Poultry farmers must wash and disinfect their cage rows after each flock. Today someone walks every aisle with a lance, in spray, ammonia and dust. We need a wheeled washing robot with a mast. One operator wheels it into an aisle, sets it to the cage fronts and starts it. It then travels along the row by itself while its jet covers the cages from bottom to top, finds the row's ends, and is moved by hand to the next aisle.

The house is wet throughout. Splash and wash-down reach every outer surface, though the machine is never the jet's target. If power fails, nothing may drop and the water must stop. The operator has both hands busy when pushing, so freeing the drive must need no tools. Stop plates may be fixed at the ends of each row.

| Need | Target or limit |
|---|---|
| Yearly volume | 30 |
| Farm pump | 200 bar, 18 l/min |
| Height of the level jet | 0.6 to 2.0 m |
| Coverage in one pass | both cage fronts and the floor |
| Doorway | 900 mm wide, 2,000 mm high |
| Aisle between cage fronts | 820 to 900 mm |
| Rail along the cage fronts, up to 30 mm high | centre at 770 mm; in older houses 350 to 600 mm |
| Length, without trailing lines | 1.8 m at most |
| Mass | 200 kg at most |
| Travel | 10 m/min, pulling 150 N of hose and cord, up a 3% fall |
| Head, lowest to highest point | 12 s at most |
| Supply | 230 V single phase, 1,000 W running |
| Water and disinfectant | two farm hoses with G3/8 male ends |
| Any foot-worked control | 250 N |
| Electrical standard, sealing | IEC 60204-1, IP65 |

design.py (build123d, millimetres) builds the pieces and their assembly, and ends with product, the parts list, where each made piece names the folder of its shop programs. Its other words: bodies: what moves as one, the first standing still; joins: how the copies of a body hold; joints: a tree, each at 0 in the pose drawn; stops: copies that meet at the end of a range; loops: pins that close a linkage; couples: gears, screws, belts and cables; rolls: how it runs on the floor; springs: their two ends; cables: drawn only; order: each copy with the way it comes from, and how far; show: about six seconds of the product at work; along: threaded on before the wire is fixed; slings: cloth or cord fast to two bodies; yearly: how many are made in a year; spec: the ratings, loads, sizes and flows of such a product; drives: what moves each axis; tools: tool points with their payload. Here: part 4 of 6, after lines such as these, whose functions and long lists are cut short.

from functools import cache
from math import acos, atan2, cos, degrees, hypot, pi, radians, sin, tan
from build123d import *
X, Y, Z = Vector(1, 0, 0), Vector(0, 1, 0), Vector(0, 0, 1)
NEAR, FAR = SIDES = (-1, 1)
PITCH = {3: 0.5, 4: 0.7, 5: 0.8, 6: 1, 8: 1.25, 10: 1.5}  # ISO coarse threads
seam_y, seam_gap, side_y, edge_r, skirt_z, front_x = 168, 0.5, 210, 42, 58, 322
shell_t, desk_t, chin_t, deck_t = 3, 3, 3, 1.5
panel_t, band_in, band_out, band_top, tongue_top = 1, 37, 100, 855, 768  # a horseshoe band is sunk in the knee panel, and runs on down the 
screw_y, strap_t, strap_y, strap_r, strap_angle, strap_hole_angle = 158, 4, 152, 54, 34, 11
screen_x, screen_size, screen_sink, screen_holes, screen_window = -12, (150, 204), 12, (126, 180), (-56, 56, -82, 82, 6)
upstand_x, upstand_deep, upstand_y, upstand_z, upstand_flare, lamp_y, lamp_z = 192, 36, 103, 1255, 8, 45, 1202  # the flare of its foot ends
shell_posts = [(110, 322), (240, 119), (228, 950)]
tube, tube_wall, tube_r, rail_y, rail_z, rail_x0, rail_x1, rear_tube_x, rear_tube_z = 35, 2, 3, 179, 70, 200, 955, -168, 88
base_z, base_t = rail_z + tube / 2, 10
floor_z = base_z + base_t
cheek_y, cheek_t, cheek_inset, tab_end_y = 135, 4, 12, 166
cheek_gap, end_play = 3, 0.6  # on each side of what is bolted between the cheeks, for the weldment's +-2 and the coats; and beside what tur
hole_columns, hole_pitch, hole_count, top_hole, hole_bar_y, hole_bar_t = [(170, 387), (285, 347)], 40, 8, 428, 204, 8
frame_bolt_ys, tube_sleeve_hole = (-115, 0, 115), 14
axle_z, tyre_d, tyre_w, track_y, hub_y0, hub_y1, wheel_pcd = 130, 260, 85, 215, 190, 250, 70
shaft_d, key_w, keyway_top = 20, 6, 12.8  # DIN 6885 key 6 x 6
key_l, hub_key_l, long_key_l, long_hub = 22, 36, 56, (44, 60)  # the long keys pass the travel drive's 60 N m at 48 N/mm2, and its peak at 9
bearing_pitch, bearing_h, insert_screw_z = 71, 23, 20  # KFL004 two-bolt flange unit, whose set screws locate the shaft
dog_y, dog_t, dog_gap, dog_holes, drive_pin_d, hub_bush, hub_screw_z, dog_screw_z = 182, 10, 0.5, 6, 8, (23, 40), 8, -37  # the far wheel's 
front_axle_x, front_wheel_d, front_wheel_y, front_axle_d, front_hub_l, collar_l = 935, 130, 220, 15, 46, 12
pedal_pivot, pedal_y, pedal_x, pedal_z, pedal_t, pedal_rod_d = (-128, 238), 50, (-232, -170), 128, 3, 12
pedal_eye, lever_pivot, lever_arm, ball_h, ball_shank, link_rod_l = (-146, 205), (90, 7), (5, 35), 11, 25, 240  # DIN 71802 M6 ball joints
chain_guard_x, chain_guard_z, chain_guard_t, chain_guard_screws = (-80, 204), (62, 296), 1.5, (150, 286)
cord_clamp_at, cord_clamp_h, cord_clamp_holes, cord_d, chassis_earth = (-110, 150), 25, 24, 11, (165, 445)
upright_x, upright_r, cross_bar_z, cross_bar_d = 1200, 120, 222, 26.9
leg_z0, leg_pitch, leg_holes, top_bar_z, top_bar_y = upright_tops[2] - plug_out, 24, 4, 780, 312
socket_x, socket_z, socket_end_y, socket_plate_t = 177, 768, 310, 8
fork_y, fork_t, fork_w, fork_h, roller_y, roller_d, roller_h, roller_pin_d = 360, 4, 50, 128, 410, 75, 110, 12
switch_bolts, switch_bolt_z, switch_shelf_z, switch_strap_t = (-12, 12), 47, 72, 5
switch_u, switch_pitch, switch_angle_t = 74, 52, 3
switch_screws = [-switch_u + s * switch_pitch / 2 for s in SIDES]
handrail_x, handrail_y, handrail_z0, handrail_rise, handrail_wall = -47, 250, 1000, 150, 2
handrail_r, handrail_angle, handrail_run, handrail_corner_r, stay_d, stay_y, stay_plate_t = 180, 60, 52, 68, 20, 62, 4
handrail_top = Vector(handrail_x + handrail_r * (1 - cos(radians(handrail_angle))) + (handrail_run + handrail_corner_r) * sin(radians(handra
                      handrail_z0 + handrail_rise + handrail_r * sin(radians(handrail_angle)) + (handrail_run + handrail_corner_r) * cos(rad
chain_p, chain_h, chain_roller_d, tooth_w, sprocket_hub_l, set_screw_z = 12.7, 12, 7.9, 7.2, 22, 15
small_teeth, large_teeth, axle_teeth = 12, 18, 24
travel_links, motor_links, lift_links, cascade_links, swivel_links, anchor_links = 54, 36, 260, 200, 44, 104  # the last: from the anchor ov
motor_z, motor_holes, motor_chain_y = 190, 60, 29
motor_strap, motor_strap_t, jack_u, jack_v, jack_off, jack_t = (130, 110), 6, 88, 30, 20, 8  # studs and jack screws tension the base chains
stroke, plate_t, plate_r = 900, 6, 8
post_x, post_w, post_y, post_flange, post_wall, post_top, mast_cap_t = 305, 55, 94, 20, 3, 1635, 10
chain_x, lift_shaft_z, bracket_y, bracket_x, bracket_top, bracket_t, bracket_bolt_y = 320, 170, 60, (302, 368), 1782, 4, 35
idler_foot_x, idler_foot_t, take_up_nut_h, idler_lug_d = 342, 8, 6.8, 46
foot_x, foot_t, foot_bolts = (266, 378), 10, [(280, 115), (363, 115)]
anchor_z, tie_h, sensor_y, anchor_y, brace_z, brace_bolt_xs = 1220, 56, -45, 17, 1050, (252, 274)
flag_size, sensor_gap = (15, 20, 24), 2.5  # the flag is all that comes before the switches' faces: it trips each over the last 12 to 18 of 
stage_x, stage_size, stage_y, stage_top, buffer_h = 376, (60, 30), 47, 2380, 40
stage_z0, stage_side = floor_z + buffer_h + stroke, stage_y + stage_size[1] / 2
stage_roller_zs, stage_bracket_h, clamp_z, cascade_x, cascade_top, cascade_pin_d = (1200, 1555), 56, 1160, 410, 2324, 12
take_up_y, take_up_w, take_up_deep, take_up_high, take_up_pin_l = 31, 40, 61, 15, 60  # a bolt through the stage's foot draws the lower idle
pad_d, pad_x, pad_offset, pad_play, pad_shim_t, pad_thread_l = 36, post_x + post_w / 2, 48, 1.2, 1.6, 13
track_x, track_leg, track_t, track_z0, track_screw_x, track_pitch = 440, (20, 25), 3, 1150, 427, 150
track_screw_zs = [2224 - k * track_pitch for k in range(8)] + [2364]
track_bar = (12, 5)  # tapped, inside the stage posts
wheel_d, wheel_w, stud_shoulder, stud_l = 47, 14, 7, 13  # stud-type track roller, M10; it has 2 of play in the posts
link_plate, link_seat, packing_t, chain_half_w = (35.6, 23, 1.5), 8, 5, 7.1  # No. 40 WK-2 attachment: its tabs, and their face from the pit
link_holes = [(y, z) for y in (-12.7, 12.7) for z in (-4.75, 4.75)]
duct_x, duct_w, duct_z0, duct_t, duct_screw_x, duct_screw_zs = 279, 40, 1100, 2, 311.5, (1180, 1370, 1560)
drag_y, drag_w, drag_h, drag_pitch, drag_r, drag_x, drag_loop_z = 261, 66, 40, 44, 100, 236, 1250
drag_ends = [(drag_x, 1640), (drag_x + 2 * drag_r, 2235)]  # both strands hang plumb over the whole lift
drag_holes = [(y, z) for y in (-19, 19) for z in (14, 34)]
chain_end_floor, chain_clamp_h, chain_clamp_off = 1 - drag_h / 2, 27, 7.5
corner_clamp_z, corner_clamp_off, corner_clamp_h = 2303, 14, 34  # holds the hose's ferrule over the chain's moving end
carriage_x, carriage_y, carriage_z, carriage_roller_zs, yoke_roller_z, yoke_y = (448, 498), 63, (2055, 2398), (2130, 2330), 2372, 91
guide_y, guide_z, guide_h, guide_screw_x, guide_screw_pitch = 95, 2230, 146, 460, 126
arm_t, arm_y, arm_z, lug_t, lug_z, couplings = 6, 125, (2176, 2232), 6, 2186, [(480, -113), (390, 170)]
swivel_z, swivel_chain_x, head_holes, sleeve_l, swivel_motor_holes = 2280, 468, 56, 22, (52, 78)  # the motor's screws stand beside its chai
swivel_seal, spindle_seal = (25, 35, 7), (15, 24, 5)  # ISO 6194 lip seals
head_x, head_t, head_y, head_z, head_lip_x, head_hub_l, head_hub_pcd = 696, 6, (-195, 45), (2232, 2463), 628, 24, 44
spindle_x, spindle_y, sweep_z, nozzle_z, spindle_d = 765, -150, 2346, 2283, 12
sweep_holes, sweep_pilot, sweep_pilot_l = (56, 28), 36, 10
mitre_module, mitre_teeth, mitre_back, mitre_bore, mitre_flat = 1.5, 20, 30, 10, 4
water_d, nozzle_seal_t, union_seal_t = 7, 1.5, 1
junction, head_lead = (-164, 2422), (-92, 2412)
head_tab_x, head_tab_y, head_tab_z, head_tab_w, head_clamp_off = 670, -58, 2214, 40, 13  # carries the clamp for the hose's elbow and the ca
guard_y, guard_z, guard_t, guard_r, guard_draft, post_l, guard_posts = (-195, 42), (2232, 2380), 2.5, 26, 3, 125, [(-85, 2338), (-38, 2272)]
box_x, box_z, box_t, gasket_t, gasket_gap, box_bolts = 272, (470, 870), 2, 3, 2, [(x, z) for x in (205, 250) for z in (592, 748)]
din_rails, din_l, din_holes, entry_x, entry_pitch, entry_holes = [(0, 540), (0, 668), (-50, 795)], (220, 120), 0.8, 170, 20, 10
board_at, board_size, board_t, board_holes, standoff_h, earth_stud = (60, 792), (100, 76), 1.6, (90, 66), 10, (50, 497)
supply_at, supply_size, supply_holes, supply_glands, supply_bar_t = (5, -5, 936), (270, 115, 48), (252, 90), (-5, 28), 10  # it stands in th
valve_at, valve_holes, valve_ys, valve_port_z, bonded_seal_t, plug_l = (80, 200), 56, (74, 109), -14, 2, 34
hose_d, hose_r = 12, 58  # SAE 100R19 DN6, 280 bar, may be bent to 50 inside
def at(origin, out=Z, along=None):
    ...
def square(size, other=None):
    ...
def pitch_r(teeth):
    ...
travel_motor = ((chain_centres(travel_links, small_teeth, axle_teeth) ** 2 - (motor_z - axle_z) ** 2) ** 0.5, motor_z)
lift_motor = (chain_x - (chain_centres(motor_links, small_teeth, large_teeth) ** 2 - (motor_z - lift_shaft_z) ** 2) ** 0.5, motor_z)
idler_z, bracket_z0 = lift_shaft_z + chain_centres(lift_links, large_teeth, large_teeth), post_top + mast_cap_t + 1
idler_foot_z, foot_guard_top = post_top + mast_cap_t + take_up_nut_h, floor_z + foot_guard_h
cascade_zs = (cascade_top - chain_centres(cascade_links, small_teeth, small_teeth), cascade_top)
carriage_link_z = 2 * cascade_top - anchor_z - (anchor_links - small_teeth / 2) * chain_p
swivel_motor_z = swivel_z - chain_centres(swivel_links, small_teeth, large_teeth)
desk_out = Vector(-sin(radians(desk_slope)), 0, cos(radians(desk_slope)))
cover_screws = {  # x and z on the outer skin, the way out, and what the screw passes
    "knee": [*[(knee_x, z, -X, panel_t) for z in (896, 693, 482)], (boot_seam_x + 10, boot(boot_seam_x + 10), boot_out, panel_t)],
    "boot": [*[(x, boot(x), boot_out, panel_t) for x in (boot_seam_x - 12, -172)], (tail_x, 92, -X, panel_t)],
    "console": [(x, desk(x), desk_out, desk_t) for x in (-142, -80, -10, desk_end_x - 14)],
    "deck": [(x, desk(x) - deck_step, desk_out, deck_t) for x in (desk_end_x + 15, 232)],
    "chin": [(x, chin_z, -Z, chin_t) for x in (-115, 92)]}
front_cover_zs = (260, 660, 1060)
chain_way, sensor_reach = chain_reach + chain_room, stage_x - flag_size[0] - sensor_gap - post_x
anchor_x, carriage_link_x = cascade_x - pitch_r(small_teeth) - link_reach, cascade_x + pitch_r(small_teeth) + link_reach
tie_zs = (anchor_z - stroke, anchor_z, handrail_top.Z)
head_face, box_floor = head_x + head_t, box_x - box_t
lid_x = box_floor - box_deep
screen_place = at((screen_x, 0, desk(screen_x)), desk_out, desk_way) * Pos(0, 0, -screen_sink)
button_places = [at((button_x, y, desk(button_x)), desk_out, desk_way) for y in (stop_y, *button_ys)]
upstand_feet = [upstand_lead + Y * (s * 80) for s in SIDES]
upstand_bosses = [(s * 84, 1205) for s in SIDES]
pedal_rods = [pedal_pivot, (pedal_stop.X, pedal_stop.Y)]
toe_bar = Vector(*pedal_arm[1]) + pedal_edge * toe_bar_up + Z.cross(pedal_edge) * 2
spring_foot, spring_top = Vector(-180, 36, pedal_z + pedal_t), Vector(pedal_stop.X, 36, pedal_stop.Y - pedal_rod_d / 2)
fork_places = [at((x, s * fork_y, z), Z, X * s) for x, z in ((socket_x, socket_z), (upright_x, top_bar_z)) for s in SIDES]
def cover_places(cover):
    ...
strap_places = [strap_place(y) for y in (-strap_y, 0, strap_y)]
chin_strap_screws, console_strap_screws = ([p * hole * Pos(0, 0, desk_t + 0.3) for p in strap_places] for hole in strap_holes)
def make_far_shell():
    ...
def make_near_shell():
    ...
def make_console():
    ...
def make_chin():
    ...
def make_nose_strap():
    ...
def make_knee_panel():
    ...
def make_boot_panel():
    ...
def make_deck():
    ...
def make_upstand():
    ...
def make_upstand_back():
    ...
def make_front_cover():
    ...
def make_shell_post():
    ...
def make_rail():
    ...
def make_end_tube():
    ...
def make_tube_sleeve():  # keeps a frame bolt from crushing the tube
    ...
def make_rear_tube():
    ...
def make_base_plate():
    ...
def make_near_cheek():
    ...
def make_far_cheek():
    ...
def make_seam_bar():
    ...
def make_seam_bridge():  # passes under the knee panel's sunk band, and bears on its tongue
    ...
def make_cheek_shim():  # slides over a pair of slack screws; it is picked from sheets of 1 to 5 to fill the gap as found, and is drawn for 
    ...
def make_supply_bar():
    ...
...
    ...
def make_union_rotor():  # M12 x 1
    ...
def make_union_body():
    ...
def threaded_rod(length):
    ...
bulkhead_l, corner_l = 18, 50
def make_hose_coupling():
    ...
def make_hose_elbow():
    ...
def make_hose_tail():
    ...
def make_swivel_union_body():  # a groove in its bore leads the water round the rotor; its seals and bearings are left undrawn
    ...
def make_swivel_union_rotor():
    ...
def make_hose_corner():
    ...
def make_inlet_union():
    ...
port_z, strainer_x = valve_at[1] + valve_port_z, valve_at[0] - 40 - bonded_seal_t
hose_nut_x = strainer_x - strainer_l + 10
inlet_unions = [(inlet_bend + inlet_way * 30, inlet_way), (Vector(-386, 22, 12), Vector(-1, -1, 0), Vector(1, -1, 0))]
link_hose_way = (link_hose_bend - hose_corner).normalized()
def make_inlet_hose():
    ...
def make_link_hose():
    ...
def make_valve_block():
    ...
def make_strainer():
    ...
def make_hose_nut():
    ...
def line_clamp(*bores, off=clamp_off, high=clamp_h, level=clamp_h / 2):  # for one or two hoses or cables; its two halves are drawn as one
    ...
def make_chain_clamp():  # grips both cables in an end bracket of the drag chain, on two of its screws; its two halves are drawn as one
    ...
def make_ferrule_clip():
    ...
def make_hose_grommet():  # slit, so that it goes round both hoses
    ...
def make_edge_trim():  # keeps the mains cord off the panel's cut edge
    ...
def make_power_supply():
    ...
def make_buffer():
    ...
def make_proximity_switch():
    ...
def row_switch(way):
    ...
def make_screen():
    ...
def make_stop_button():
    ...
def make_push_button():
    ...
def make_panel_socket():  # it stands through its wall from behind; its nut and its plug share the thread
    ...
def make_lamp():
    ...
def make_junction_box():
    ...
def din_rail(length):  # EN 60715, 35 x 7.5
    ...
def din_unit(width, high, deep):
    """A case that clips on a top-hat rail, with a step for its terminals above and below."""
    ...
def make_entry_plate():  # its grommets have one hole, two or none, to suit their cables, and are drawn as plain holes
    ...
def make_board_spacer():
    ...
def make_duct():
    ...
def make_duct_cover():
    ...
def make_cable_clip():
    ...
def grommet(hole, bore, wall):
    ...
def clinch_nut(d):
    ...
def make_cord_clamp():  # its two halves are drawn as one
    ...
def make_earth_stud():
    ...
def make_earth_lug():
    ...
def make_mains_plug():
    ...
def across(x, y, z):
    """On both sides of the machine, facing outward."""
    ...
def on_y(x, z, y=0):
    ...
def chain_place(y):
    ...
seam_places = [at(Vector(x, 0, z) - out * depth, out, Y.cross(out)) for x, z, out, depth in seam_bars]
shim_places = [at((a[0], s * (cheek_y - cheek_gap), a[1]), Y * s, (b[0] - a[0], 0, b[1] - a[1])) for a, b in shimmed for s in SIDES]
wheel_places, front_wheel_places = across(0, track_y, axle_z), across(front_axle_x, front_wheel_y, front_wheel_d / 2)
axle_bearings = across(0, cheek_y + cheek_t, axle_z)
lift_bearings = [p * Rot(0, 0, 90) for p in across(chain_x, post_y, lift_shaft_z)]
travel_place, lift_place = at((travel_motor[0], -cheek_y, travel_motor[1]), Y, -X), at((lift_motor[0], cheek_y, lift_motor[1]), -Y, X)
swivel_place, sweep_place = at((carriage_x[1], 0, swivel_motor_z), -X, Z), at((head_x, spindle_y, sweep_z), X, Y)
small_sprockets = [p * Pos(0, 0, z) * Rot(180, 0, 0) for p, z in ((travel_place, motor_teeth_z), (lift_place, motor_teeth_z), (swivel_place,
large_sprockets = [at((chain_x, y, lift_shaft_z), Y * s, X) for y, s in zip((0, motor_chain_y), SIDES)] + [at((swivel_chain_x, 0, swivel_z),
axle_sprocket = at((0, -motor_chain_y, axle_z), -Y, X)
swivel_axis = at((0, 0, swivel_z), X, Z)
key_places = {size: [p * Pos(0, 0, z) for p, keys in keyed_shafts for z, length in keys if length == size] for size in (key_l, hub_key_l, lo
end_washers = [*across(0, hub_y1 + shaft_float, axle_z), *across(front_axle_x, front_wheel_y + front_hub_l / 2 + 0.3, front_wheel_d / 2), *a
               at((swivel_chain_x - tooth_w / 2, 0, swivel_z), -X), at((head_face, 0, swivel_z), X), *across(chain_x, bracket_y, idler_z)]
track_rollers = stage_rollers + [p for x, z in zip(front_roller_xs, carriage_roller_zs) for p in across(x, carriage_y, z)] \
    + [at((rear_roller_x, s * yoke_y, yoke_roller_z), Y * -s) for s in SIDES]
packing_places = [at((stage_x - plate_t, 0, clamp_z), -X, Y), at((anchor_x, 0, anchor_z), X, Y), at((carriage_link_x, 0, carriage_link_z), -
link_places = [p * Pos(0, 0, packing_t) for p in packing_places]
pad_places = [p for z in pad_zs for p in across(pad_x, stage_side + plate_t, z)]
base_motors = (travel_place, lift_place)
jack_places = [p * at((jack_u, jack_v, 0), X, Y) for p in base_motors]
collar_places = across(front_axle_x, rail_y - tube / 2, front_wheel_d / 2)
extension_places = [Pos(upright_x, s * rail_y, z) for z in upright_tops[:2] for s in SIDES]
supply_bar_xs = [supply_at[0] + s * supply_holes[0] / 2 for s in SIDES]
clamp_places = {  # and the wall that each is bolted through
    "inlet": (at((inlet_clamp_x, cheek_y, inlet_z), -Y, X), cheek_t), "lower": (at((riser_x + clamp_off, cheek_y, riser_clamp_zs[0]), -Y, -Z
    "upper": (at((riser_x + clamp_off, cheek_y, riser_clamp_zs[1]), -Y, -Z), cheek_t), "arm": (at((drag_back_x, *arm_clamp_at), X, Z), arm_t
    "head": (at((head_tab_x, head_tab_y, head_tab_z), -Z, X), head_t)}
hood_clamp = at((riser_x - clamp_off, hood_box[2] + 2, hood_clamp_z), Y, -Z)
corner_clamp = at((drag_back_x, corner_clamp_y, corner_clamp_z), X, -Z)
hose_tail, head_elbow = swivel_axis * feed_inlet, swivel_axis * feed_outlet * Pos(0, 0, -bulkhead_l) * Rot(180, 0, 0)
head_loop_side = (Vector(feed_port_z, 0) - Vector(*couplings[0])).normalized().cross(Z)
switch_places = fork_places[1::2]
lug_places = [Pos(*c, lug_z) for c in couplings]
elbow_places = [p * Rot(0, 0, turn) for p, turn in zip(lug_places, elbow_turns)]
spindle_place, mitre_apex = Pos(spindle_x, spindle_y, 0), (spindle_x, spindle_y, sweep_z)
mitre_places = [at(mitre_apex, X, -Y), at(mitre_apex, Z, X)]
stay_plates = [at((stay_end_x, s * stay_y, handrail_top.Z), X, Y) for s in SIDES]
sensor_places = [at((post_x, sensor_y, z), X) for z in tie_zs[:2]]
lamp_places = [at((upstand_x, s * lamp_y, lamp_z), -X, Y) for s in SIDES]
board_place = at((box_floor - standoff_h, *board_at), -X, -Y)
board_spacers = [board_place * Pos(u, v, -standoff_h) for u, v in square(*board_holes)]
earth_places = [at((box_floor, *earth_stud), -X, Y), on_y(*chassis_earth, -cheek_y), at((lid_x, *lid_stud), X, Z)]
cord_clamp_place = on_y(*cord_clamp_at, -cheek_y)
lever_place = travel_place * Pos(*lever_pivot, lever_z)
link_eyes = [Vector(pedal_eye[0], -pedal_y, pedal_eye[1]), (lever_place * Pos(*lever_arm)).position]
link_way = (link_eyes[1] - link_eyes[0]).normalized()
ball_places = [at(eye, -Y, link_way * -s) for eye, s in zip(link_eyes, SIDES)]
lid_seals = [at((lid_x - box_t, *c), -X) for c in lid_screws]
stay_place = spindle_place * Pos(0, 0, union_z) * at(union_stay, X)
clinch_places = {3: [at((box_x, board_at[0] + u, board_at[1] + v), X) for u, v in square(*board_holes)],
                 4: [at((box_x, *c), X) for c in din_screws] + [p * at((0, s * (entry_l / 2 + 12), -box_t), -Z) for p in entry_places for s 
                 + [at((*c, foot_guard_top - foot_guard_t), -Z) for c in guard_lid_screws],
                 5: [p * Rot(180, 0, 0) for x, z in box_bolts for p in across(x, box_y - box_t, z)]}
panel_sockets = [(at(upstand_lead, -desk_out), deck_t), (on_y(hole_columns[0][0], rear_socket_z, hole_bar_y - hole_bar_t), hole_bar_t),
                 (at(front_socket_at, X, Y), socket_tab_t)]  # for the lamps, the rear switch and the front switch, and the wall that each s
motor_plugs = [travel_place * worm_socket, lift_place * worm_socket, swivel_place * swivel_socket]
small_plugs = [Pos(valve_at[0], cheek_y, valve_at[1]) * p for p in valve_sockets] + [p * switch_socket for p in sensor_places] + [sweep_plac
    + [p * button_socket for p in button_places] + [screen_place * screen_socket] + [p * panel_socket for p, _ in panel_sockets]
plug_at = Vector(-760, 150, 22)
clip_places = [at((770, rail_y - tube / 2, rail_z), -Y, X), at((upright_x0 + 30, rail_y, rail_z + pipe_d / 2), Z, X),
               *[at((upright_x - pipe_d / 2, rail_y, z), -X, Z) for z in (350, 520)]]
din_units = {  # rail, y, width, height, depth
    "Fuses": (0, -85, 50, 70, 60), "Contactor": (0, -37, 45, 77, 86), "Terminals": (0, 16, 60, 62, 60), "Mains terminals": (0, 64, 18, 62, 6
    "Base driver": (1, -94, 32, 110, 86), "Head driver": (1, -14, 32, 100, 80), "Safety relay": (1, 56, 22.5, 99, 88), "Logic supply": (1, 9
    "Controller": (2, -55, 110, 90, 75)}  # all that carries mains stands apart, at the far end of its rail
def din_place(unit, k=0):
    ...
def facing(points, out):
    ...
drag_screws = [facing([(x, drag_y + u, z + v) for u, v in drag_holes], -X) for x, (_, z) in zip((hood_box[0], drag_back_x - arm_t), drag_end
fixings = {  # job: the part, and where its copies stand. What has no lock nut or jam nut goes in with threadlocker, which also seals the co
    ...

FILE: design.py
    "earth": ("Lock nut M5", [p * Pos(0, 0, 2) for p in earth_places]),
    "link": ("Cap screw M4x12", [p * Pos(u, v, link_plate[2]) for p in link_places for u, v in link_holes]),
    "track": ("Button screw M4x10", [p for z in track_screw_zs for p in across(track_screw_x, stage_side + track_t, z)]),
    **{cover: ("Button screw M4x8", cover_places(cover)) for cover in cover_screws},
    "console strap": ("Button screw M4x8", console_strap_screws),
    "chin strap": ("Button screw M4x8", chin_strap_screws),
    "front cover": ("Button screw M4x8", facing([(front_x, s * screw_y, z) for z in front_cover_zs for s in SIDES], X)),
    "chain clamp on hood": ("Button screw M4x40", drag_screws[0][:2]),
    "drag chain on hood": ("Button screw M4x12", drag_screws[0][2:]),
    "chain clamp on arm": ("Cap screw M4x45", drag_screws[1][:2]),
    "drag chain on arm": ("Button screw M4x16", drag_screws[1][2:]),
    "drag chain nut": ("Lock nut M4", facing([(x + chain_end_floor + chain_clamp_h * (u < 0), drag_y + u, z + v) for x, z in drag_ends for u, v in drag_holes], X)),

    "corner clamp": ("Cap screw M6x50", [corner_clamp * Pos(0, 0, corner_clamp_h)]),
    "corner clamp nut": ("Lock nut M6", [corner_clamp * at((0, 0, -arm_t), -Z)]),
    "screen": ("Button screw M4x8", [screen_place * Pos(u, v, -desk_t) * Rot(180, 0, 0) for u, v in square(*screen_holes)]),
    "din rail": ("Button screw M4x6", facing([(box_floor - 1, *c) for c in din_screws], -X)),
    "entry plate": ("Button screw M4x12", [p * Pos(0, s * (entry_l / 2 + 12), 8) for p in entry_places for s in SIDES]),
    "board": ("Cap screw M3x6", [p * Pos(0, 0, standoff_h + board_t) for p in board_spacers]),
    "shell post": ("Tapping screw 4.2x16", [at((x, s * cheek_y, z), Y * -s) for s in SIDES for x, z in shell_posts]),
    "upstand back": ("Tapping screw 4.2x16", facing([(upstand_x + upstand_deep, *c) for c in upstand_bosses], X)),
    "upstand": ("Tapping screw 4.2x13", facing([f - desk_out * deck_t for f in upstand_feet], -desk_out)),
}
STANDARDS = {"Hex bolt": "ISO4017", "Button screw": "ISO7380", "Cap screw": "ISO4762", "Set screw": "ISO4026", "Tapping screw": "TAPPING", "Lock nut": "ISO10511",
             "Hex nut": "ISO4032", "Thin nut": "ISO4035", "Washer": "ISO7089"}
NUTS = {"Lock nut M4": (7, 3.2, 1.8), "Lock nut M5": (8, 4.7, 1.5), "Lock nut M6": (10, 5.2, 1.8), "Lock nut M8": (13, 6.8, 2.4), "Thin nut M6": (10, 3), "Thin nut M8": (13, 4),
        "Thin nut M10": (16, 5), "Hex nut M8": (13, take_up_nut_h)}
WASHERS = {"Washer M4": (9, 4.3, 0, 0.8), "Washer M5": (10, 5.3, 0, 1), "Washer M6": (12, 6.4, 0, 1.6), "Washer M8": (16, 8.4, 0, 1.6), "Wide washer M6": (18, 6.4, 0, 1.6)}


def fitted(name):
    """All copies of one screw, nut or washer."""
    kind, size = name.rsplit(" ", 1)
    sizes = [float(v) for v in size.lstrip("M").split("x")]
    part = nut(sizes[0], *NUTS[name]) if name in NUTS else plain_ring(*WASHERS[name]) if name in WASHERS else screw(STANDARDS[kind], *sizes)
    return [p * part for piece, places in fixings.values() if piece == name for p in places]


def placed(part, places):
    return [p * part for p in places]


if __name__ == "__main__":
    here = Location()
    assembly = Compound(children=[
        here * make_base_plate(),  # Base plate-1
        *placed(make_rail(), [at((rail_x0, s * rail_y, rail_z), X, Y) for s in SIDES]),  # Rail
        *placed(nut(6, 11, 5), [Pos(front_axle_x, s * rail_y, base_z) for s in SIDES]),  # Weld nut M6
        *placed(make_end_tube(), [on_y(rail_x1 + k * tube, rail_z, -rail_y - tube / 2) for k in (0.5, 1.5)]),  # End tube
        *placed(make_tube_sleeve(), facing([(rail_x1 + k * tube, y, rail_z) for k in (0, 1) for y in frame_bolt_ys], X)),  # Tube sleeve
        on_y(rear_tube_x, rear_tube_z, -cheek_y) * make_rear_tube(),  # Rear tube-1
        here * make_near_cheek(),  # Near cheek-1
        here * make_far_cheek(),  # Far cheek-1
        *placed(make_seam_bar(), seam_places[:1] + [p * Pos(0, 0, -chain_guard_t) for p in chain_guard_places]),  # Seam bar
        seam_places[1] * make_seam_bridge(),  # Seam bridge-1
        *placed(make_cheek_shim(), shim_places),  # Cheek shim
        panel_sockets[2][0] * make_socket_tab(),  # Socket tab-1
        here * make_chain_guard(),  # Chain guard-1
        *placed(make_supply_bar(), [Pos(x, 0, supply_at[2]) for x in supply_bar_xs]),  # Supply bar
        *placed(make_jack_lug(), jack_places),  # Jack lug
        *placed(make_motor_strap(), [p * Pos(0, 0, -cheek_t - motor_strap_t) for p in base_motors]),  # Motor strap
        *placed(make_hole_bar(), [at((x, 0, z), Z, X * s) for s in SIDES for x, z in hole_columns]),  # Hole bar
        Pos(handrail_x, 0, handrail_z0) * make_handrail_bar(),  # Handrail bar-1
        *placed(make_spigot(), [Pos(handrail_x, s * handrail_y, handrail_z0) for s in SIDES]),  # Spigot
        on_y(0, axle_z) * make_drive_axle(),  # Drive axle-1
        *placed(make_flange_bearing(), axle_bearings + lift_bearings),  # Flange bearing
        *placed(make_bearing_insert(), axle_bearings + lift_bearings),  # Bearing insert
        *placed(parallel_key(key_l), key_places[key_l]),  # Key
        *placed(parallel_key(hub_key_l), key_places[hub_key_l]),  # Hub key
        *placed(parallel_key(long_key_l), key_places[long_key_l]),  # Long key
        across(0, cheek_y + cheek_t + bearing_h, axle_z)[0] * make_axle_spacer(),  # Axle spacer-1
        wheel_places[0] * make_wheel_hub(),  # Wheel hub-1
        wheel_places[1] * make_drive_dog(),  # Drive dog-1
        wheel_places[1] * make_free_hub(),  # Free hub-1
        wheel_places[1] * Pos(0, 0, hub_back + 3.5) * plain_ring(hub_bush[0] + 0.04, shaft_d + 0.06, 0, hub_bush[1]),  # Hub bush-1
        wheel_places[1] * Pos(wheel_pcd / 2, 0, 0) * make_drive_pin(),  # Drive pin-1
        *placed(make_drive_rim(), wheel_places),  # Drive rim
        *placed(make_drive_tyre(), wheel_places),  # Drive tyre
        *placed(make_end_washer(), end_washers),  # End washer
        on_y(front_axle_x, front_wheel_d / 2) * make_front_axle(),  # Front axle-1
        *placed(make_axle_collar(), collar_places),  # Axle collar
        *placed(make_front_disc(), front_wheel_places),  # Front disc
        *placed(make_front_tyre(), front_wheel_places),  # Front tyre
        travel_place * worm_gearmotor(True),  # Travel gearmotor-1
        travel_place * make_motor_output(),  # Travel output-1
        lever_place * make_freewheel_lever(),  # Freewheel lever-1
        *placed(make_ball_stud(), ball_places),  # Ball stud
        *placed(make_ball_socket(), ball_places),  # Ball socket
        at((link_eyes[0] + link_eyes[1] + link_way * link_rod_l) / 2 - Y * ball_h, link_way) * threaded_rod(link_rod_l),  # Link rod-1
        lift_place * worm_gearmotor(False),  # Lift gearmotor-1
        lift_place * make_motor_output(),  # Lift output-1
        *placed(sprocket(small_teeth), small_sprockets),  # Small sprocket
        *placed(sprocket(large_teeth), large_sprockets),  # Large sprocket
        axle_sprocket * sprocket(axle_teeth, boss=long_hub),  # Axle sprocket-1
        chain_place(-motor_chain_y) * roller_chain(travel_motor, small_teeth, (0, axle_z), axle_teeth),  # Travel chain-1
        chain_place(motor_chain_y) * roller_chain(lift_motor, small_teeth, (chain_x, lift_shaft_z), large_teeth),  # Motor chain-1
        here * make_pedal(),  # Pedal-1
        on_y(toe_bar.X, toe_bar.Y) * make_toe_bar(),  # Toe bar-1
        *placed(make_pedal_rod(), [on_y(*c) for c in pedal_rods]),  # Pedal rod
        *placed(make_pedal_spacer(), across(pedal_pivot[0], pedal_y + end_play / 2, pedal_pivot[1])),  # Pedal spacer
        at(spring_foot + (spring_top - spring_foot).normalized(), spring_top - spring_foot) * make_pedal_spring(),  # Pedal spring-1
        *placed(make_upright(), [Pos(0, s * rail_y, 0) for s in SIDES]),  # Upright
        *placed(make_long_extension(), extension_places[:2]),  # Long extension
        *placed(make_short_extension(), extension_places[2:]),  # Short extension
        *placed(make_extension_plug(), extension_places),  # Extension plug
        at((upright_x, 0, cross_bar_z), Y, X) * make_cross_bar(),  # Cross bar-1
        *placed(make_leg(), [Pos(upright_x, s * rail_y, top_bar_z) for s in SIDES]),  # Leg
        at((upright_x, 0, top_bar_z), Y, Z) * make_top_bar(),  # Top bar-1
        *placed(make_socket_plate(), [Pos(0, s * (side_y + socket_plate_t / 2), 0) for s in SIDES]),  # Socket plate
        *placed(make_socket(), [at((socket_x, 0, socket_z), Y * s, Z) for s in SIDES]),  # Socket
        *placed(make_socket_spacer(), [p for x, z in hole_columns for p in across(x, hole_bar_y, z + top_hole)]),  # Socket spacer
        *placed(make_rear_arm(), [p * at((0, 0, 0), -Y, Z) for p in fork_places[:2]]),  # Rear arm
        *placed(make_front_arm(), [p * at((0, 0, 0), -Y, Z) for p in fork_places[2:]]),  # Front arm
        *placed(make_roller_fork(), fork_places),  # Roller fork
        *placed(make_roller_pin(), [p * Pos(0, roller_y - fork_y, 0) for p in fork_places]),  # Roller pin
        *placed(make_guide_roller(), [p * Pos(0, roller_y - fork_y, 0) for p in fork_places]),  # Guide roller
        *placed(make_switch_strap(), [p * Pos(0, -switch_strap_t / 2, switch_bolt_z) * Rot(0, 0, turn) for p, turn in zip(switch_places, (0, 180))]),  # Switch strap
        *placed(make_switch_angle(), [p * Pos(way * switch_u, 0, 0) for p, way in zip(switch_places, SIDES)]),  # Switch angle
        switch_places[0] * Pos(0, 0, switch_shelf_z) * row_switch(-1),  # Rear switch-1
        switch_places[1] * Pos(0, 0, switch_shelf_z) * row_switch(1),  # Front switch-1
        *placed(make_cable_clip(), clip_places),  # Cable clip
        here * make_near_post(),  # Near post-1
        here * make_far_post(),  # Far post-1
        *placed(make_mast_foot(), [at((0, 0, floor_z + foot_t / 2), Z * s, X) for s in SIDES]),  # Mast foot
        *placed(make_mast_tie(), [Pos(post_x, 0, z) for z in tie_zs]),  # Mast tie
        here * make_mast_guard(),  # Mast guard-1
        here * make_foot_guard(),  # Foot guard-1
        Pos(0, 0, foot_guard_top) * make_guard_lid(),  # Guard lid-1
        Pos(chain_x, 0, floor_z) * make_chain_keeper(),  # Chain keeper-1
        here * make_mast_brace(),  # Mast brace-1
        here * make_mast_web(),  # Mast web-1
        here * make_mast_cap(),  # Mast cap-1
        here * make_cap_lug(),  # Cap lug-1
        here * make_idler_bracket(),  # Idler bracket-1
        here * make_idler_foot(),  # Idler foot-1
        on_y(chain_x, idler_z) * make_idler_pin(),  # Idler pin-1
        *placed(make_idler_spacer(), across(chain_x, idler_hub + end_play / 2, idler_z)),  # Idler spacer
        on_y(chain_x, idler_z) * sprocket(large_teeth, idler=True),  # Top idler-1
        on_y(chain_x, lift_shaft_z) * make_lift_shaft(),  # Lift shaft-1
        chain_place(0) * roller_chain((chain_x, lift_shaft_z), large_teeth, (chain_x, idler_z), large_teeth),  # Lift chain-1
        here * make_chain_anchor(),  # Chain anchor-1
        *placed(make_attachment_link(), link_places),  # Attachment link
        *placed(make_link_packing(), packing_places),  # Link packing
        *placed(make_buffer(), [Pos(stage_x + stage_size[0] / 2, s * stage_y, floor_z) for s in SIDES]),  # Buffer
        *placed(make_proximity_switch(), sensor_places),  # Proximity switch
        *placed(nut(12, 18, 6), [*sensor_places, *[p * Pos(0, 0, -plate_t - 6) for p in sensor_places], *[p * Pos(0, 0, t) for p, t in panel_sockets]]),  # Thin nut M12x1
        Pos(duct_x, post_y, duct_z0) * make_duct(),  # Duct-1
        Pos(duct_x, post_y, duct_z0) * make_duct_cover(),  # Duct cover-1
        here * make_chain_hood(),  # Chain hood-1
        here * make_hood_rib(),  # Hood rib-1
        *placed(make_drag_chain_end(), [Pos(x, drag_y, z) for x, z in drag_ends]),  # Drag chain end
        Pos(0, drag_y, 0) * make_drag_chain(),  # Drag chain-1
        here * make_near_stage_post(),  # Near stage post-1
        here * make_far_stage_post(),  # Far stage post-1
        here * make_stage_head(),  # Stage head-1
        here * make_stage_tie(),  # Stage tie-1
        here * make_stage_foot(),  # Stage foot-1
        Pos(stage_x - flag_size[0] / 2, sensor_y, anchor_z) * make_switch_flag(),  # Switch flag-1
        *placed(make_lower_bracket(), [Pos(0, s * (stage_side + plate_t / 2), stage_roller_zs[0]) for s in SIDES]),  # Lower bracket
        *placed(make_upper_bracket(), [Pos(0, s * (stage_side + plate_t / 2), stage_roller_zs[1]) for s in SIDES]),  # Upper bracket
        here * make_near_track(),  # Near track-1
        here * make_far_track(),  # Far track-1
        *placed(make_track_bar(), [Pos(track_screw_x, s * (stage_side - tube_wall - track_bar[1] / 2), 0) for s in SIDES]),  # Track bar
        *placed(make_slide_pad(), [p * Pos(0, 0, pad_shim_t) for p in pad_places]),  # Slide pad
        *placed(make_roller_stud(), track_rollers),  # Roller stud
        *placed(make_track_roller(), track_rollers),  # Track roller
        on_y(cascade_x, cascade_top) * make_cascade_pin(),  # Cascade pin-1
        *placed(make_cascade_spacer(), across(cascade_x, idler_hub + end_play / 2, cascade_top)),  # Cascade spacer
        Pos(cascade_x, 0, cascade_zs[0]) * make_take_up_fork(),  # Take-up fork-1
        on_y(cascade_x, cascade_zs[0], -take_up_pin_l / 2) * make_take_up_pin(),  # Take-up pin-1
        *placed(make_take_up_spacer(), across(cascade_x, idler_hub + end_play / 2, cascade_zs[0])),  # Take-up spacer
        *placed(sprocket(small_teeth, cascade_pin_d, idler=True), [on_y(cascade_x, z) for z in cascade_zs]),  # Cascade idler
        chain_place(0) * roller_chain((cascade_x, cascade_zs[0]), small_teeth, (cascade_x, cascade_zs[1]), small_teeth),  # Cascade chain-1
        here * make_carriage(),  # Carriage-1
        Pos(carriage_link_x, 0, carriage_link_z) * make_carriage_tie(),  # Carriage tie-1
        here * make_yoke(),  # Yoke-1
        here * make_hose_arm(),  # Hose arm-1
        *placed(make_hose_lug(), lug_places),  # Hose lug
        *placed(make_side_guide(), [at((0, 0, guide_z), Z * s, X) for s in SIDES]),  # Side guide
        *placed(make_hose_coupling(), [p * Pos(0, 0, lug_t) for p in lug_places]),  # Hose coupling
        *placed(nut(14, 19, 6), [p * Rot(180, 0, 0) for p in lug_places]),  # Bulkhead nut
        *placed(make_hose_elbow(), [*elbow_places, head_elbow]),  # Hose elbow
        hose_tail * make_hose_tail(),  # Hose tail-1
        at((*couplings[0], lug_z + lug_t + 92), Z, head_loop_side) * make_ferrule_clip(),  # Ferrule clip-1
        clamp_places["inlet"][0] * line_clamp(hose_d, hose_d),  # Inlet clamp-1
        *placed(line_clamp(hose_d), [clamp_places["lower"][0], clamp_places["upper"][0], hood_clamp]),  # Riser clamp
        clamp_places["arm"][0] * line_clamp(8, 8),  # Cable clamp-1
        clamp_places["head"][0] * line_clamp(15, 8, off=head_clamp_off),  # Head clamp-1
        corner_clamp * line_clamp(16, off=corner_clamp_off, high=corner_clamp_h, level=hose_corner.X - drag_back_x),  # Corner clamp-1
        *placed(make_chain_clamp(), [Pos(x, drag_y, z) for x, z in drag_ends]),  # Chain clamp
        at(hose_corner, Z, link_hose_way) * make_hose_corner(),  # Hose corner-1
        here * make_link_hose(),  # Link hose-1
        swivel_place * make_swivel_gearmotor(),  # Swivel gearmotor-1
        swivel_place * make_swivel_output(),  # Swivel output-1
        at((swivel_chain_x, 0, 0), X, Y) * roller_chain((0, swivel_motor_z), small_teeth, (0, swivel_z), large_teeth),  # Swivel chain-1
        swivel_axis * Pos(0, 0, carriage_x[1]) * make_swivel_housing(),  # Swivel housing-1
        swivel_axis * Pos(0, 0, housing_end_x - swivel_seal[2]) * lip_seal(*swivel_seal),  # Swivel seal-1
        *placed(ball_bearing(20, 42, 12, False), [swivel_axis * Pos(0, 0, x) for x in swivel_bearing_xs]),  # Swivel bearing outer
        *placed(ball_bearing(20, 42, 12, True), [swivel_axis * Pos(0, 0, x) for x in swivel_bearing_xs]),  # Swivel bearing inner
        swivel_axis * Pos(0, 0, swivel_shaft_x) * make_swivel_shaft(),  # Swivel shaft-1
        *placed(make_swivel_sleeve(), [swivel_axis * Pos(0, 0, x + 12) for x in swivel_bearing_xs]),  # Swivel sleeve
        swivel_axis * Pos(0, 0, swivel_chain_x + sprocket_hub_l) * make_swivel_spacer(),  # Swivel spacer-1
        swivel_axis * make_swivel_union_body(),  # Swivel union body-1
        swivel_axis * make_swivel_union_rotor(),  # Swivel union rotor-1
        swivel_axis * Pos(0, 0, head_hub_x) * make_head_hub(),  # Head hub-1
        here * make_head_plate(),  # Head plate-1
        sweep_place * make_sweep_gearmotor(),  # Sweep gearmotor-1
        sweep_place * make_sweep_encoder(),  # Sweep encoder-1
        sweep_place * make_sweep_output(),  # Sweep output-1
        *placed(make_mitre_gear(), mitre_places),  # Mitre gear
        here * make_spindle_block(),  # Spindle block-1
        spindle_place * make_bearing_cap(),  # Bearing cap-1
        spindle_place * at((0, 0, cap_z0 + spindle_seal[2] + 0.5), -Z) * lip_seal(*spindle_seal),  # Spindle seal-1
        spindle_place * Pos(0, 0, spindle_bearing_z) * ball_bearing(12, 28, 8, False),  # Spindle bearing outer-1
        spindle_place * Pos(0, 0, spindle_bearing_z) * ball_bearing(12, 28, 8, True),  # Spindle bearing inner-1
        spindle_place * Pos(0, 0, tail_bearing_z) * ball_bearing(8, 16, 5, False),  # Tail bearing outer-1
        spindle_place * Pos(0, 0, tail_bearing_z) * ball_bearing(8, 16, 5, True),  # Tail bearing inner-1
        spindle_place * Pos(0, 0, spindle_bearing_z + 8) * plain_ring(16, 12.1, 0, 2),  # Gear spacer-1
        spindle_place * make_spindle(),  # Spindle-1
        at((spindle_x, spindle_y - nozzle_seat, nozzle_z), -Y) * plain_ring(18, 13.3, 0, nozzle_seal_t),  # Nozzle seal-1
        at((spindle_x, nozzle_y, nozzle_z), -Y) * make_nozzle(),  # Nozzle-1
        spindle_place * Pos(0, 0, union_z) * plain_ring(10.5, water_d, 0, union_seal_t),  # Union seal-1
        spindle_place * Pos(0, 0, union_z) * make_union_rotor(),  # Union rotor-1
        spindle_place * Pos(0, 0, union_z) * make_union_body(),  # Union body-1
        stay_place * threaded_rod(union_stay_l),  # Union stay-1
        *placed(make_spacer_post(), facing([(head_face + post_l / 2, *c) for c in guard_posts], X)),  # Spacer post
        here * make_nozzle_guard(),  # Nozzle guard-1
        Pos(head_x, *junction) * make_junction_box(),  # Junction box-1
        Pos(valve_at[0], cheek_y, valve_at[1]) * make_valve_block(),  # Valve block-1
        *placed(plain_ring(24, 17.3, 0, bonded_seal_t), facing([(strainer_x, y, port_z) for y in valve_ys], X)),  # Bonded seal
        *placed(make_strainer(), facing([(strainer_x, y, port_z) for y in valve_ys], -X)),  # Strainer
        *placed(make_hose_nut(), facing([(hose_nut_x, y, port_z) for y in valve_ys], -X)),  # Hose nut
        *placed(make_inlet_union(), [at(*u) for u in inlet_unions]),  # Inlet union
        here * make_inlet_hose(),  # Inlet hose-1
        at(plug_at, -X, Z) * make_mains_plug(),  # Mains plug-1
        here * make_control_box(),  # Control box-1
        *placed(make_box_end(), entry_places),  # Box end
        here * make_box_rim(),  # Box rim-1
        *placed(clinch_nut(3), clinch_places[3]),  # Clinch nut M3
        *placed(clinch_nut(4), clinch_places[4]),  # Clinch nut M4
        *placed(clinch_nut(5), clinch_places[5]),  # Clinch nut M5
        *placed(plain_ring(10, 5.3, 0, 1), lid_seals),  # Sealing washer M5
        *placed(plain_ring(8, 5.3, 0, gasket_gap), facing([(lid_x, *c) for c in lid_screws], X)),  # Lid spacer
        *placed(make_earth_stud(), [p * Pos(0, 0, -t) for p, t in zip(earth_places, (box_t, cheek_t, box_t))]),  # Earth stud
        *placed(plain_ring(10, 5.3, 0, 1), earth_places),  # Earth lock washer
        *placed(make_earth_lug(), [p * Pos(0, 0, 1) for p in earth_places]),  # Earth lug

        cord_clamp_place * make_cord_clamp(),  # Cord clamp-1
        *placed(plug(17), motor_plugs),  # Motor plug
        *placed(plug(12), small_plugs),  # Small plug
        *placed(make_panel_socket(), [p for p, _ in panel_sockets]),  # Panel socket
        at((head_face, *head_lead), X) * grommet(14, 8.5, head_t),  # Head grommet-1
        here * make_hose_grommet(),  # Hose grommet-1
        here * make_edge_trim(),  # Edge trim-1
        here * make_lid_gasket(),  # Lid gasket-1
        here * make_box_lid(),  # Box lid-1
        *placed(make_entry_plate(), entry_places),  # Entry plate
        *placed(din_rail(din_l[0]), [Pos(box_floor, *c) for c in din_rails[:2]]),  # Long DIN rail
        Pos(box_floor, *din_rails[2]) * din_rail(din_l[1]),  # Short DIN rail-1
        din_place("Breaker") * din_unit(*din_units["Breaker"][2:]),  # Breaker-1
        din_place("Contactor") * din_unit(*din_units["Contactor"][2:]),  # Contactor-1
        din_place("Safety relay") * din_unit(*din_units["Safety relay"][2:]),  # Safety relay-1
        din_place("Terminals") * din_unit(*din_units["Terminals"][2:]),  # Terminals-1
        din_place("Mains terminals") * din_unit(*din_units["Mains terminals"][2:]),  # Mains terminals-1
        din_place("Fuses") * din_unit(*din_units["Fuses"][2:]),  # Fuses-1
        din_place("Logic supply") * din_unit(*din_units["Logic supply"][2:]),  # Logic supply-1
        Pos(*supply_at) * make_power_supply(),  # Power supply-1
        *placed(din_unit(*din_units["Base driver"][2:]), [din_place("Base driver", k) for k in range(2)]),  # Base driver
        *placed(din_unit(*din_units["Head driver"][2:]), [din_place("Head driver", k) for k in range(2)]),  # Head driver
        din_place("Controller") * din_unit(*din_units["Controller"][2:]),  # Controller-1
        *placed(make_board_spacer(), board_spacers),  # Board spacer
        board_place * make_output_board(),  # Output board-1
        here * make_near_shell(),  # Near shell-1
        here * make_far_shell(),  # Far shell-1
        *placed(make_shell_post(), [at((x, s * (cheek_y + cheek_t), z), Y * s) for s in SIDES for x, z in shell_posts]),  # Shell post
        *placed(make_front_cover(), [at((front_x - deck_t / 2, 0, 0), Z, X * s) for s in SIDES]),  # Front cover
        here * make_knee_panel(),  # Knee panel-1
        here * make_boot_panel(),  # Boot panel-1
        here * make_console(),  # Console-1
        here * make_chin(),  # Chin-1
        *placed(make_nose_strap(), strap_places),  # Nose strap
        screen_place * make_screen(),  # Screen-1
        button_places[0] * make_stop_button(),  # Stop button-1
        button_places[1] * make_push_button(),  # Start button-1
        button_places[2] * make_push_button(),  # Pause button-1
        *placed(nut(22, 27, 5), [p * Rot(180, 0, 0) * Pos(0, 0, desk_t) for p in button_places]),  # Button nut
        here * make_deck(),  # Deck-1
        here * make_upstand(),  # Upstand-1
        here * make_upstand_back(),  # Upstand back-1
        *placed(make_lamp(), lamp_places),  # Lamp
        *placed(nut(16, 20, 4), [p * Rot(180, 0, 0) * Pos(0, 0, 3) for p in lamp_places]),  # Lamp nut
        here * make_handrail(),  # Handrail-1
        *placed(make_stay(), [at(handrail_top + Y * s * stay_y, X, Z) for s in SIDES]),  # Stay
        *placed(make_stay_plate(), stay_plates),  # Stay plate
        *fitted("Hex bolt M8x25"),  # Hex bolt M8x25
        *fitted("Lock nut M8"),  # Lock nut M8
        *fitted("Hex bolt M8x80"),  # Hex bolt M8x80
        *fitted("Button screw M8x16"),  # Button screw M8x16
        *fitted("Hex bolt M8x12"),  # Hex bolt M8x12
        *fitted("Button screw M6x12"),  # Button screw M6x12
        *fitted("Hex bolt M8x16"),  # Hex bolt M8x16
        *fitted("Hex bolt M10x20"),  # Hex bolt M10x20
        *fitted("Thin nut M10"),  # Thin nut M10
        *fitted("Lock nut M6"),  # Lock nut M6
        *fitted("Thin nut M6"),  # Thin nut M6
        *fitted("Button screw M4x8"),  # Button screw M4x8
        *fitted("Cap screw M4x30"),  # Cap screw M4x30
        *fitted("Set screw M5x6"),  # Set screw M5x6
        *fitted("Set screw M5x8"),  # Set screw M5x8
        *fitted("Button screw M6x45"),  # Button screw M6x45
        *fitted("Button screw M6x16"),  # Button screw M6x16
        *fitted("Button screw M6x8"),  # Button screw M6x8
        *fitted("Cap screw M6x16"),  # Cap screw M6x16
        *fitted("Cap screw M6x40"),  # Cap screw M6x40
        *fitted("Cap screw M5x16"),  # Cap screw M5x16
        *fitted("Button screw M5x16"),  # Button screw M5x16
        *fitted("Button screw M5x12"),  # Button screw M5x12
        *fitted("Button screw M5x10"),  # Button screw M5x10
        *fitted("Lock nut M5"),  # Lock nut M5
        *fitted("Cap screw M4x12"),  # Cap screw M4x12
        *fitted("Button screw M4x10"),  # Button screw M4x10
        *fitted("Button screw M4x12"),  # Button screw M4x12
        *fitted("Button screw M4x16"),  # Button screw M4x16
        *fitted("Lock nut M4"),  # Lock nut M4
        *fitted("Button screw M4x6"),  # Button screw M4x6
        *fitted("Cap screw M3x6"),  # Cap screw M3x6
        *fitted("Tapping screw 4.2x16"),  # Tapping screw 4.2x16
        *fitted("Tapping screw 4.2x13"),  # Tapping screw 4.2x13
        *fitted("Hex bolt M8x100"),  # Hex bolt M8x100
        *fitted("Hex bolt M8x40"),  # Hex bolt M8x40
        *fitted("Hex bolt M6x20"),  # Hex bolt M6x20
        *fitted("Hex bolt M6x25"),  # Hex bolt M6x25
        *fitted("Cap screw M5x25"),  # Cap screw M5x25
        *fitted("Set screw M4x4"),  # Set screw M4x4
        *fitted("Thin nut M8"),  # Thin nut M8
        *fitted("Washer M4"),  # Washer M4
        *fitted("Washer M6"),  # Washer M6
        *fitted("Washer M8"),  # Washer M8
        *fitted("Washer M5"),  # Washer M5
        *fitted("Wide washer M6"),  # Wide washer M6
        *fitted("Hex bolt M8x50"),  # Hex bolt M8x50
        *fitted("Hex nut M8"),  # Hex nut M8
        *fitted("Button screw M4x40"),  # Button screw M4x40
        *fitted("Cap screw M4x45"),  # Cap screw M4x45
        *fitted("Cap screw M4x6"),  # Cap screw M4x6
        *fitted("Cap screw M6x50"),  # Cap screw M6x50
    ])


# ---------------------------------------------------------------- the product: pieces
STEEL, STAINLESS, ALLOY, ACETAL = "mild steel S235", "stainless steel 304", "aluminium 5052-H32", "acetal (POM)"
SHAFTING = "stainless steel 420"  # bar that is sold quenched and tempered, with a yield of 500 N/mm2
WHITE, SHELL, GREEN, BLUE, BRIGHT, ZINC = "#eef0f2 paint", "#eef0f2 plastic", "#3f9478 paint", "#1450b4 plastic", "stainless steel", "zinc steel"
BLACK, GREY, CREAM, RUBBER = "black plastic", "#8d949b paint", "#e4dfc6 paint", "black rubber"
MADE = [  # material, finish, pieces
    (STEEL, WHITE, "Base plate, Rail, End tube, Tube sleeve, Rear tube, Near cheek, Far cheek, Seam bar, Seam bridge, Supply bar, Jack lug, Motor strap, Hole bar, Handrail bar, Spigot, Upright, "
                   "Long extension, Short extension, Extension plug, Cross bar, Socket plate, Socket, Switch strap, Near post, Far post, Mast foot, Mast tie, Mast guard, Mast brace, "
                   "Mast web, Mast cap, Cap lug, Idler bracket, Idler foot, Chain anchor, Chain hood, Hood rib, Near stage post, Far stage post, Stage head, Stage tie, Lower bracket, "
                   "Upper bracket, Carriage, Carriage tie, Yoke, Hose arm, Hose lug, Control box, Box end, Box rim, Foot guard, Guard lid, Stage foot, Switch flag, Socket tab"),
    (STEEL, GREEN, "Wheel hub, Free hub, Drive dog, Pedal, Toe bar"),
    (STEEL, ZINC, "Switch angle, Link packing, Take-up fork"),
    (STAINLESS, WHITE, "Top bar, Roller fork"),
    (STAINLESS, BRIGHT, "End washer, Front axle, Pedal rod, Pedal spring, Leg, Rear arm, Front arm, Roller pin, Idler pin, Cheek shim, Near track, Far track, Track bar, Cascade pin, Spindle, "
                        "Swivel sleeve, Box lid, Knee panel, Boot panel, Nose strap"),
    (SHAFTING, BRIGHT, "Drive axle, Lift shaft, Swivel shaft"),
    (STAINLESS, "chrome", "Handrail, Stay, Stay plate"),
    (ALLOY, WHITE, "Head plate, Deck, Front cover"),
    (ALLOY, "black paint", "Chain guard"),
    ("aluminium 6061-T6", "aluminium", "Spacer post"),
    ("aluminium 6061-T6", "anodised aluminium", "Axle spacer, Socket spacer, Swivel housing, Swivel spacer"),
    ("aluminium 6061-T6", "black anodised aluminium", "Head hub, Spindle block, Bearing cap"),
    (ACETAL, BLUE, "Guide roller, Idler spacer"),
    (ACETAL, "#d9dcdf plastic", "Pedal spacer, Slide pad, Cascade spacer, Take-up spacer, Chain keeper, Side guide"),
    ("ABS", SHELL, "Near shell, Far shell, Shell post, Console, Chin, Upstand back"),
    ("PETG", SHELL, "Upstand"),
    ("ABS", "#cf3a17 plastic", "Nozzle guard"),
    ("foam", "black foam", "Lid gasket"),
    ("FR4", "green plastic", "Output board")]


def thread(d, start, way, length, male=False, pitch=None):
    return {"male": male, "d": d, "pitch": pitch or PITCH[d], "from": list(Vector(start)), "to": list(Vector(start) + way * length)}


def bought(name, material, finish, grams=None, threads=(), **more):
    return {"bought": name, "material": material, "finish": finish, **({"grams": grams} if grams else {}), **({"threads": list(threads)} if threads else {}), **more}


def chain_wheel(teeth, more=""):
    return bought(f"roller chain sprocket 40B{teeth}, bore 20 with keyway{more}", "steel", "blackened steel", threads=[thread(5, (keyway_top, 0, set_screw_z), X, pitch_r(teeth) - 19)])


def closed_chain(links):
    return bought(f"roller chain No. 40, {links} links, with connecting link", "steel", "#6f6a60 paint")


ORIGIN = (0, 0, 0)
travel_unit = "worm gear motor 24 V 200 W, 100:1, IP65, with enclosed spring brake and encoder, and a freewheel lever with a detent at each end and a monitoring contact"
lift_unit = "worm gear motor 24 V 200 W, 80:1, IP65, with enclosed spring brake and encoder"
swivel_unit, sweep_unit = "worm gear motor 24 V 60 W, 200:1, IP65, with absolute encoder", "worm gear motor 24 V 25 W, 200:1, IP65, with absolute encoder"


def socket_thread(d, place):
    return thread(d, place.position, Plane(place).z_dir, 8, True, 1)


button_thread = [thread(22, ORIGIN, -Z, 14, True, 1.5), socket_thread(12, button_socket)]
worm_threads = [socket_thread(17, worm_socket)]
bearing_unit = "flange bearing unit KFL004, with set screws"
link_hose_name = "ready-made pressure hose SAE 100R19 DN6, 280 bar, with swivel elbow"
inlet_hose_name = "ready-made pressure hose SAE 100R19 DN6, 280 bar, with a G3/8 swivel nut at each end"
switch_name = "limit switch with roller lever, IP67, 24 V 2 A"
roller_name = f"stud-type track roller {wheel_d} x {wheel_w}, M10, sealed"
drag_name = "energy chain 66 x 40, with its end brackets"
BOUGHT = {
    "Flange bearing": bought(bearing_unit, "zinc", "zinc", 130),
    "Bearing insert": bought(bearing_unit, "steel", "steel", 70, [thread(4, p.position, -Plane(p).z_dir, 4) for p in insert_screws]),
    "Hub bush": bought("wrapped plain bush ISO 3547 20 x 23 x 40, PTFE on bronze", "phosphor bronze", "brass"),
    "Drive pin": bought("ball lock pin 8 x 25, with push button", STAINLESS, BRIGHT),
    "Axle collar": bought("set collar 15 x 25 x 12", "steel", "blackened steel", threads=[thread(5, (-front_axle_d / 2, 0, -collar_l / 2), -X, 5)]),
    **{name: bought(f"parallel key DIN 6885 A 6x6x{length}", "steel", "steel") for name, length in (("Key", key_l), ("Hub key", hub_key_l), ("Long key", long_key_l))},
    "Drive rim": bought("pneumatic wheel 3.00-4 with split rim", "steel", CREAM, 750),
    "Drive tyre": bought("pneumatic wheel 3.00-4 with split rim", "rubber", RUBBER, 1150),
    "Front disc": bought("rubber wheel 130 x 38 with roller bearing", "steel", ZINC, 380),
    "Front tyre": bought("rubber wheel 130 x 38 with roller bearing", "rubber", RUBBER, 270),
    "Travel gearmotor": bought(travel_unit, "aluminium", GREY, 6200, worm_threads),
    "Travel output": bought(travel_unit, "steel", "steel"), "Freewheel lever": bought(travel_unit, "steel", ZINC),
    "Ball stud": bought("angle joint DIN 71802 M6", STAINLESS, BRIGHT, threads=[thread(6, ORIGIN, -Z, 12.5, True)]),
    "Ball socket": bought("angle joint DIN 71802 M6", STAINLESS, BRIGHT, threads=[thread(6, (ball_shank, 0, ball_h), -X, 14)]),
    "Link rod": {"bought": f"ROD M6x{link_rod_l}", "finish": BRIGHT},
    "Lift gearmotor": bought(lift_unit, "aluminium", GREY, 6200, worm_threads),
    "Lift output": bought(lift_unit, "steel", "steel"),
    "Swivel gearmotor": bought(swivel_unit, "aluminium", GREY, 3000, [thread(6, (u, v, 0), -Z, 13) for u, v in square(*swivel_motor_holes)] + [socket_thread(17, swivel_socket)]),
    "Swivel output": bought(swivel_unit, "steel", "steel"),
    "Sweep gearmotor": bought(sweep_unit, "aluminium", "#a9adb0 paint", 1900, [thread(5, (u, v, 0), -Z, 13) for u, v in square(*sweep_holes)]),
    "Sweep encoder": bought(sweep_unit, "aluminium", "chrome", 160, [socket_thread(12, encoder_socket)]),
    "Sweep output": bought(sweep_unit, "steel", "steel"),
    "Small sprocket": chain_wheel(small_teeth), "Large sprocket": chain_wheel(large_teeth), "Axle sprocket": chain_wheel(axle_teeth, f", hub {long_hub[1]} long"),
    "Top idler": bought(f"idler sprocket No. 40, {large_teeth} teeth, with bronze bush", "steel", "blackened steel"),
    "Cascade idler": bought(f"idler sprocket No. 40, {small_teeth} teeth, with bronze bush", "steel", "blackened steel"),
    "Travel chain": closed_chain(travel_links), "Motor chain": closed_chain(motor_links), "Lift chain": closed_chain(lift_links), "Cascade chain": closed_chain(cascade_links),
    "Swivel chain": closed_chain(swivel_links),
    "Attachment link": bought("chain attachment link No. 40 WK-2", "steel", ZINC),
    "Mitre gear": bought(f"hardened mitre gear module {mitre_module}, {mitre_teeth} teeth, bore {mitre_bore}", "steel", "blackened steel",
                         threads=[thread(5, (0, -mitre_bore / 2, 7 - mitre_back), -Y, 7)]),
    "Roller stud": bought(roller_name, "steel", "steel", threads=[thread(10, ORIGIN, -Z, stud_l, True)]),
    "Track roller": bought(roller_name, "steel", "blackened steel", 130),
    **{f"{name} bearing {ring}": {"bought": f"BEARING {size}", "material": STAINLESS}  # stainless, with rubber seals (2RS)
       for name, size in (("Swivel", 6004), ("Spindle", 6001), ("Tail", 688)) for ring in ("outer", "inner")},
    **{name: bought("radial lip seal ISO 6194 {} x {} x {}, with stainless spring".format(*size), "rubber NBR", RUBBER)
       for name, size in (("Swivel seal", swivel_seal), ("Spindle seal", spindle_seal))},
    "Gear spacer": bought("spacer ring 12 x 16 x 2", STAINLESS, BRIGHT), "Lid spacer": bought("spacer ring 5.3 x 8 x 2", STAINLESS, BRIGHT),
    "Take-up pin": {"bought": f"ISO2338 {cascade_pin_d}x{take_up_pin_l}", "finish": BRIGHT},
    "Union stay": {"bought": f"ROD M6x{union_stay_l}", "finish": BRIGHT},
    "Buffer": bought("rubber buffer 40 x 40 with M8 stud", "rubber", RUBBER, 75, [thread(8, ORIGIN, -Z, base_t, True)]),
    "Proximity switch": bought("inductive proximity switch M12, flush type, range 6 mm, 24 V PNP", "brass", "chrome", 30, [thread(12, (0, 0, -24), Z, sensor_reach + 24, True, 1)]),
    **{name: bought(switch_name, "zinc", "#8f8b80 paint", 290, [thread(5, (-way * u, 20, 0), Z, 12) for u in switch_screws])
       for name, way in (("Rear switch", -1), ("Front switch", 1))},
    "Weld nut M6": bought("hexagon weld nut DIN 929 M6", STEEL, WHITE, threads=[thread(6, ORIGIN, Z, 5)]),
    "Thin nut M12x1": {"bought": "ISO4035 M12x1"},
    "Wide washer M6": bought("washer ISO 7093 M6", STAINLESS, BRIGHT),
    "Sealing washer M5": {"bought": "NYLON M5"},
    "Nozzle seal": bought("copper washer for G1/4", "copper", "copper"), "Union seal": bought("copper washer 7 x 10.5", "copper", "copper"),
    "Cord clamp": bought(f"two-piece cord clamp for {cord_d} mm", "PP", BLACK),
    **{name: bought(f"two-piece clamp for {lines}", "PP", BLACK) for name, lines in (
        ("Inlet clamp", "two 12 mm hoses"), ("Riser clamp", "a 12 mm hose"), ("Cable clamp", "two 8 mm cables"), ("Head clamp", "a 15 mm ferrule and an 8 mm cable"),
        ("Corner clamp", "a 16 mm ferrule"), ("Chain clamp", "two 8 mm cables in an energy chain's end bracket"))},
    "Ferrule clip": bought("twin clip for 18 and 8 mm", "PA6", SHELL), "Edge trim": bought(f"clip-on edge trim for {panel_t} mm sheet", "PVC", "#9a9da1 plastic"),
    "Bonded seal": bought("bonded seal G3/8", STAINLESS, BRIGHT),
    "Bulkhead nut": bought("bulkhead lock nut M14x1.5", STAINLESS, BRIGHT, threads=[thread(14, ORIGIN, Z, 6, pitch=1.5)]),
    "Cable clip": bought("self-adhesive cable clip with a latch", "PA6", SHELL),
    "Duct": bought("wiring duct 40 x 40", "PVC", "#e6e1cd plastic"), "Duct cover": bought("snap-on cover for a 40 mm wiring duct", "PVC", "#e6e1cd plastic"),
    "Drag chain": bought(drag_name, "PA6", BLACK, 1900, flexible=True),  # its links are stiff and hinged, and it bends one way only
    "Drag chain end": bought(drag_name, "PA6", BLACK),
    "Hose coupling": bought("hose coupling with ISO 8434-1 8L bulkhead end, 24 degree cone, 315 bar", STAINLESS, BRIGHT,
                            threads=[thread(14, ORIGIN, -Z, lug_t + bulkhead_l, True, 1.5)]),
    "Hose elbow": bought("hose elbow DKOL 8L with swivel nut, sealing cone and O-ring, 315 bar", STAINLESS, BRIGHT, threads=[thread(14, (0, 0, 10 - bulkhead_l), -Z, 11, pitch=1.5)]),
    "Hose tail": bought("straight hose end DKOL 8L with swivel nut, sealing cone and O-ring, 315 bar", STAINLESS, BRIGHT, threads=[thread(14, (0, 0, -10), Z, 11, pitch=1.5)]),
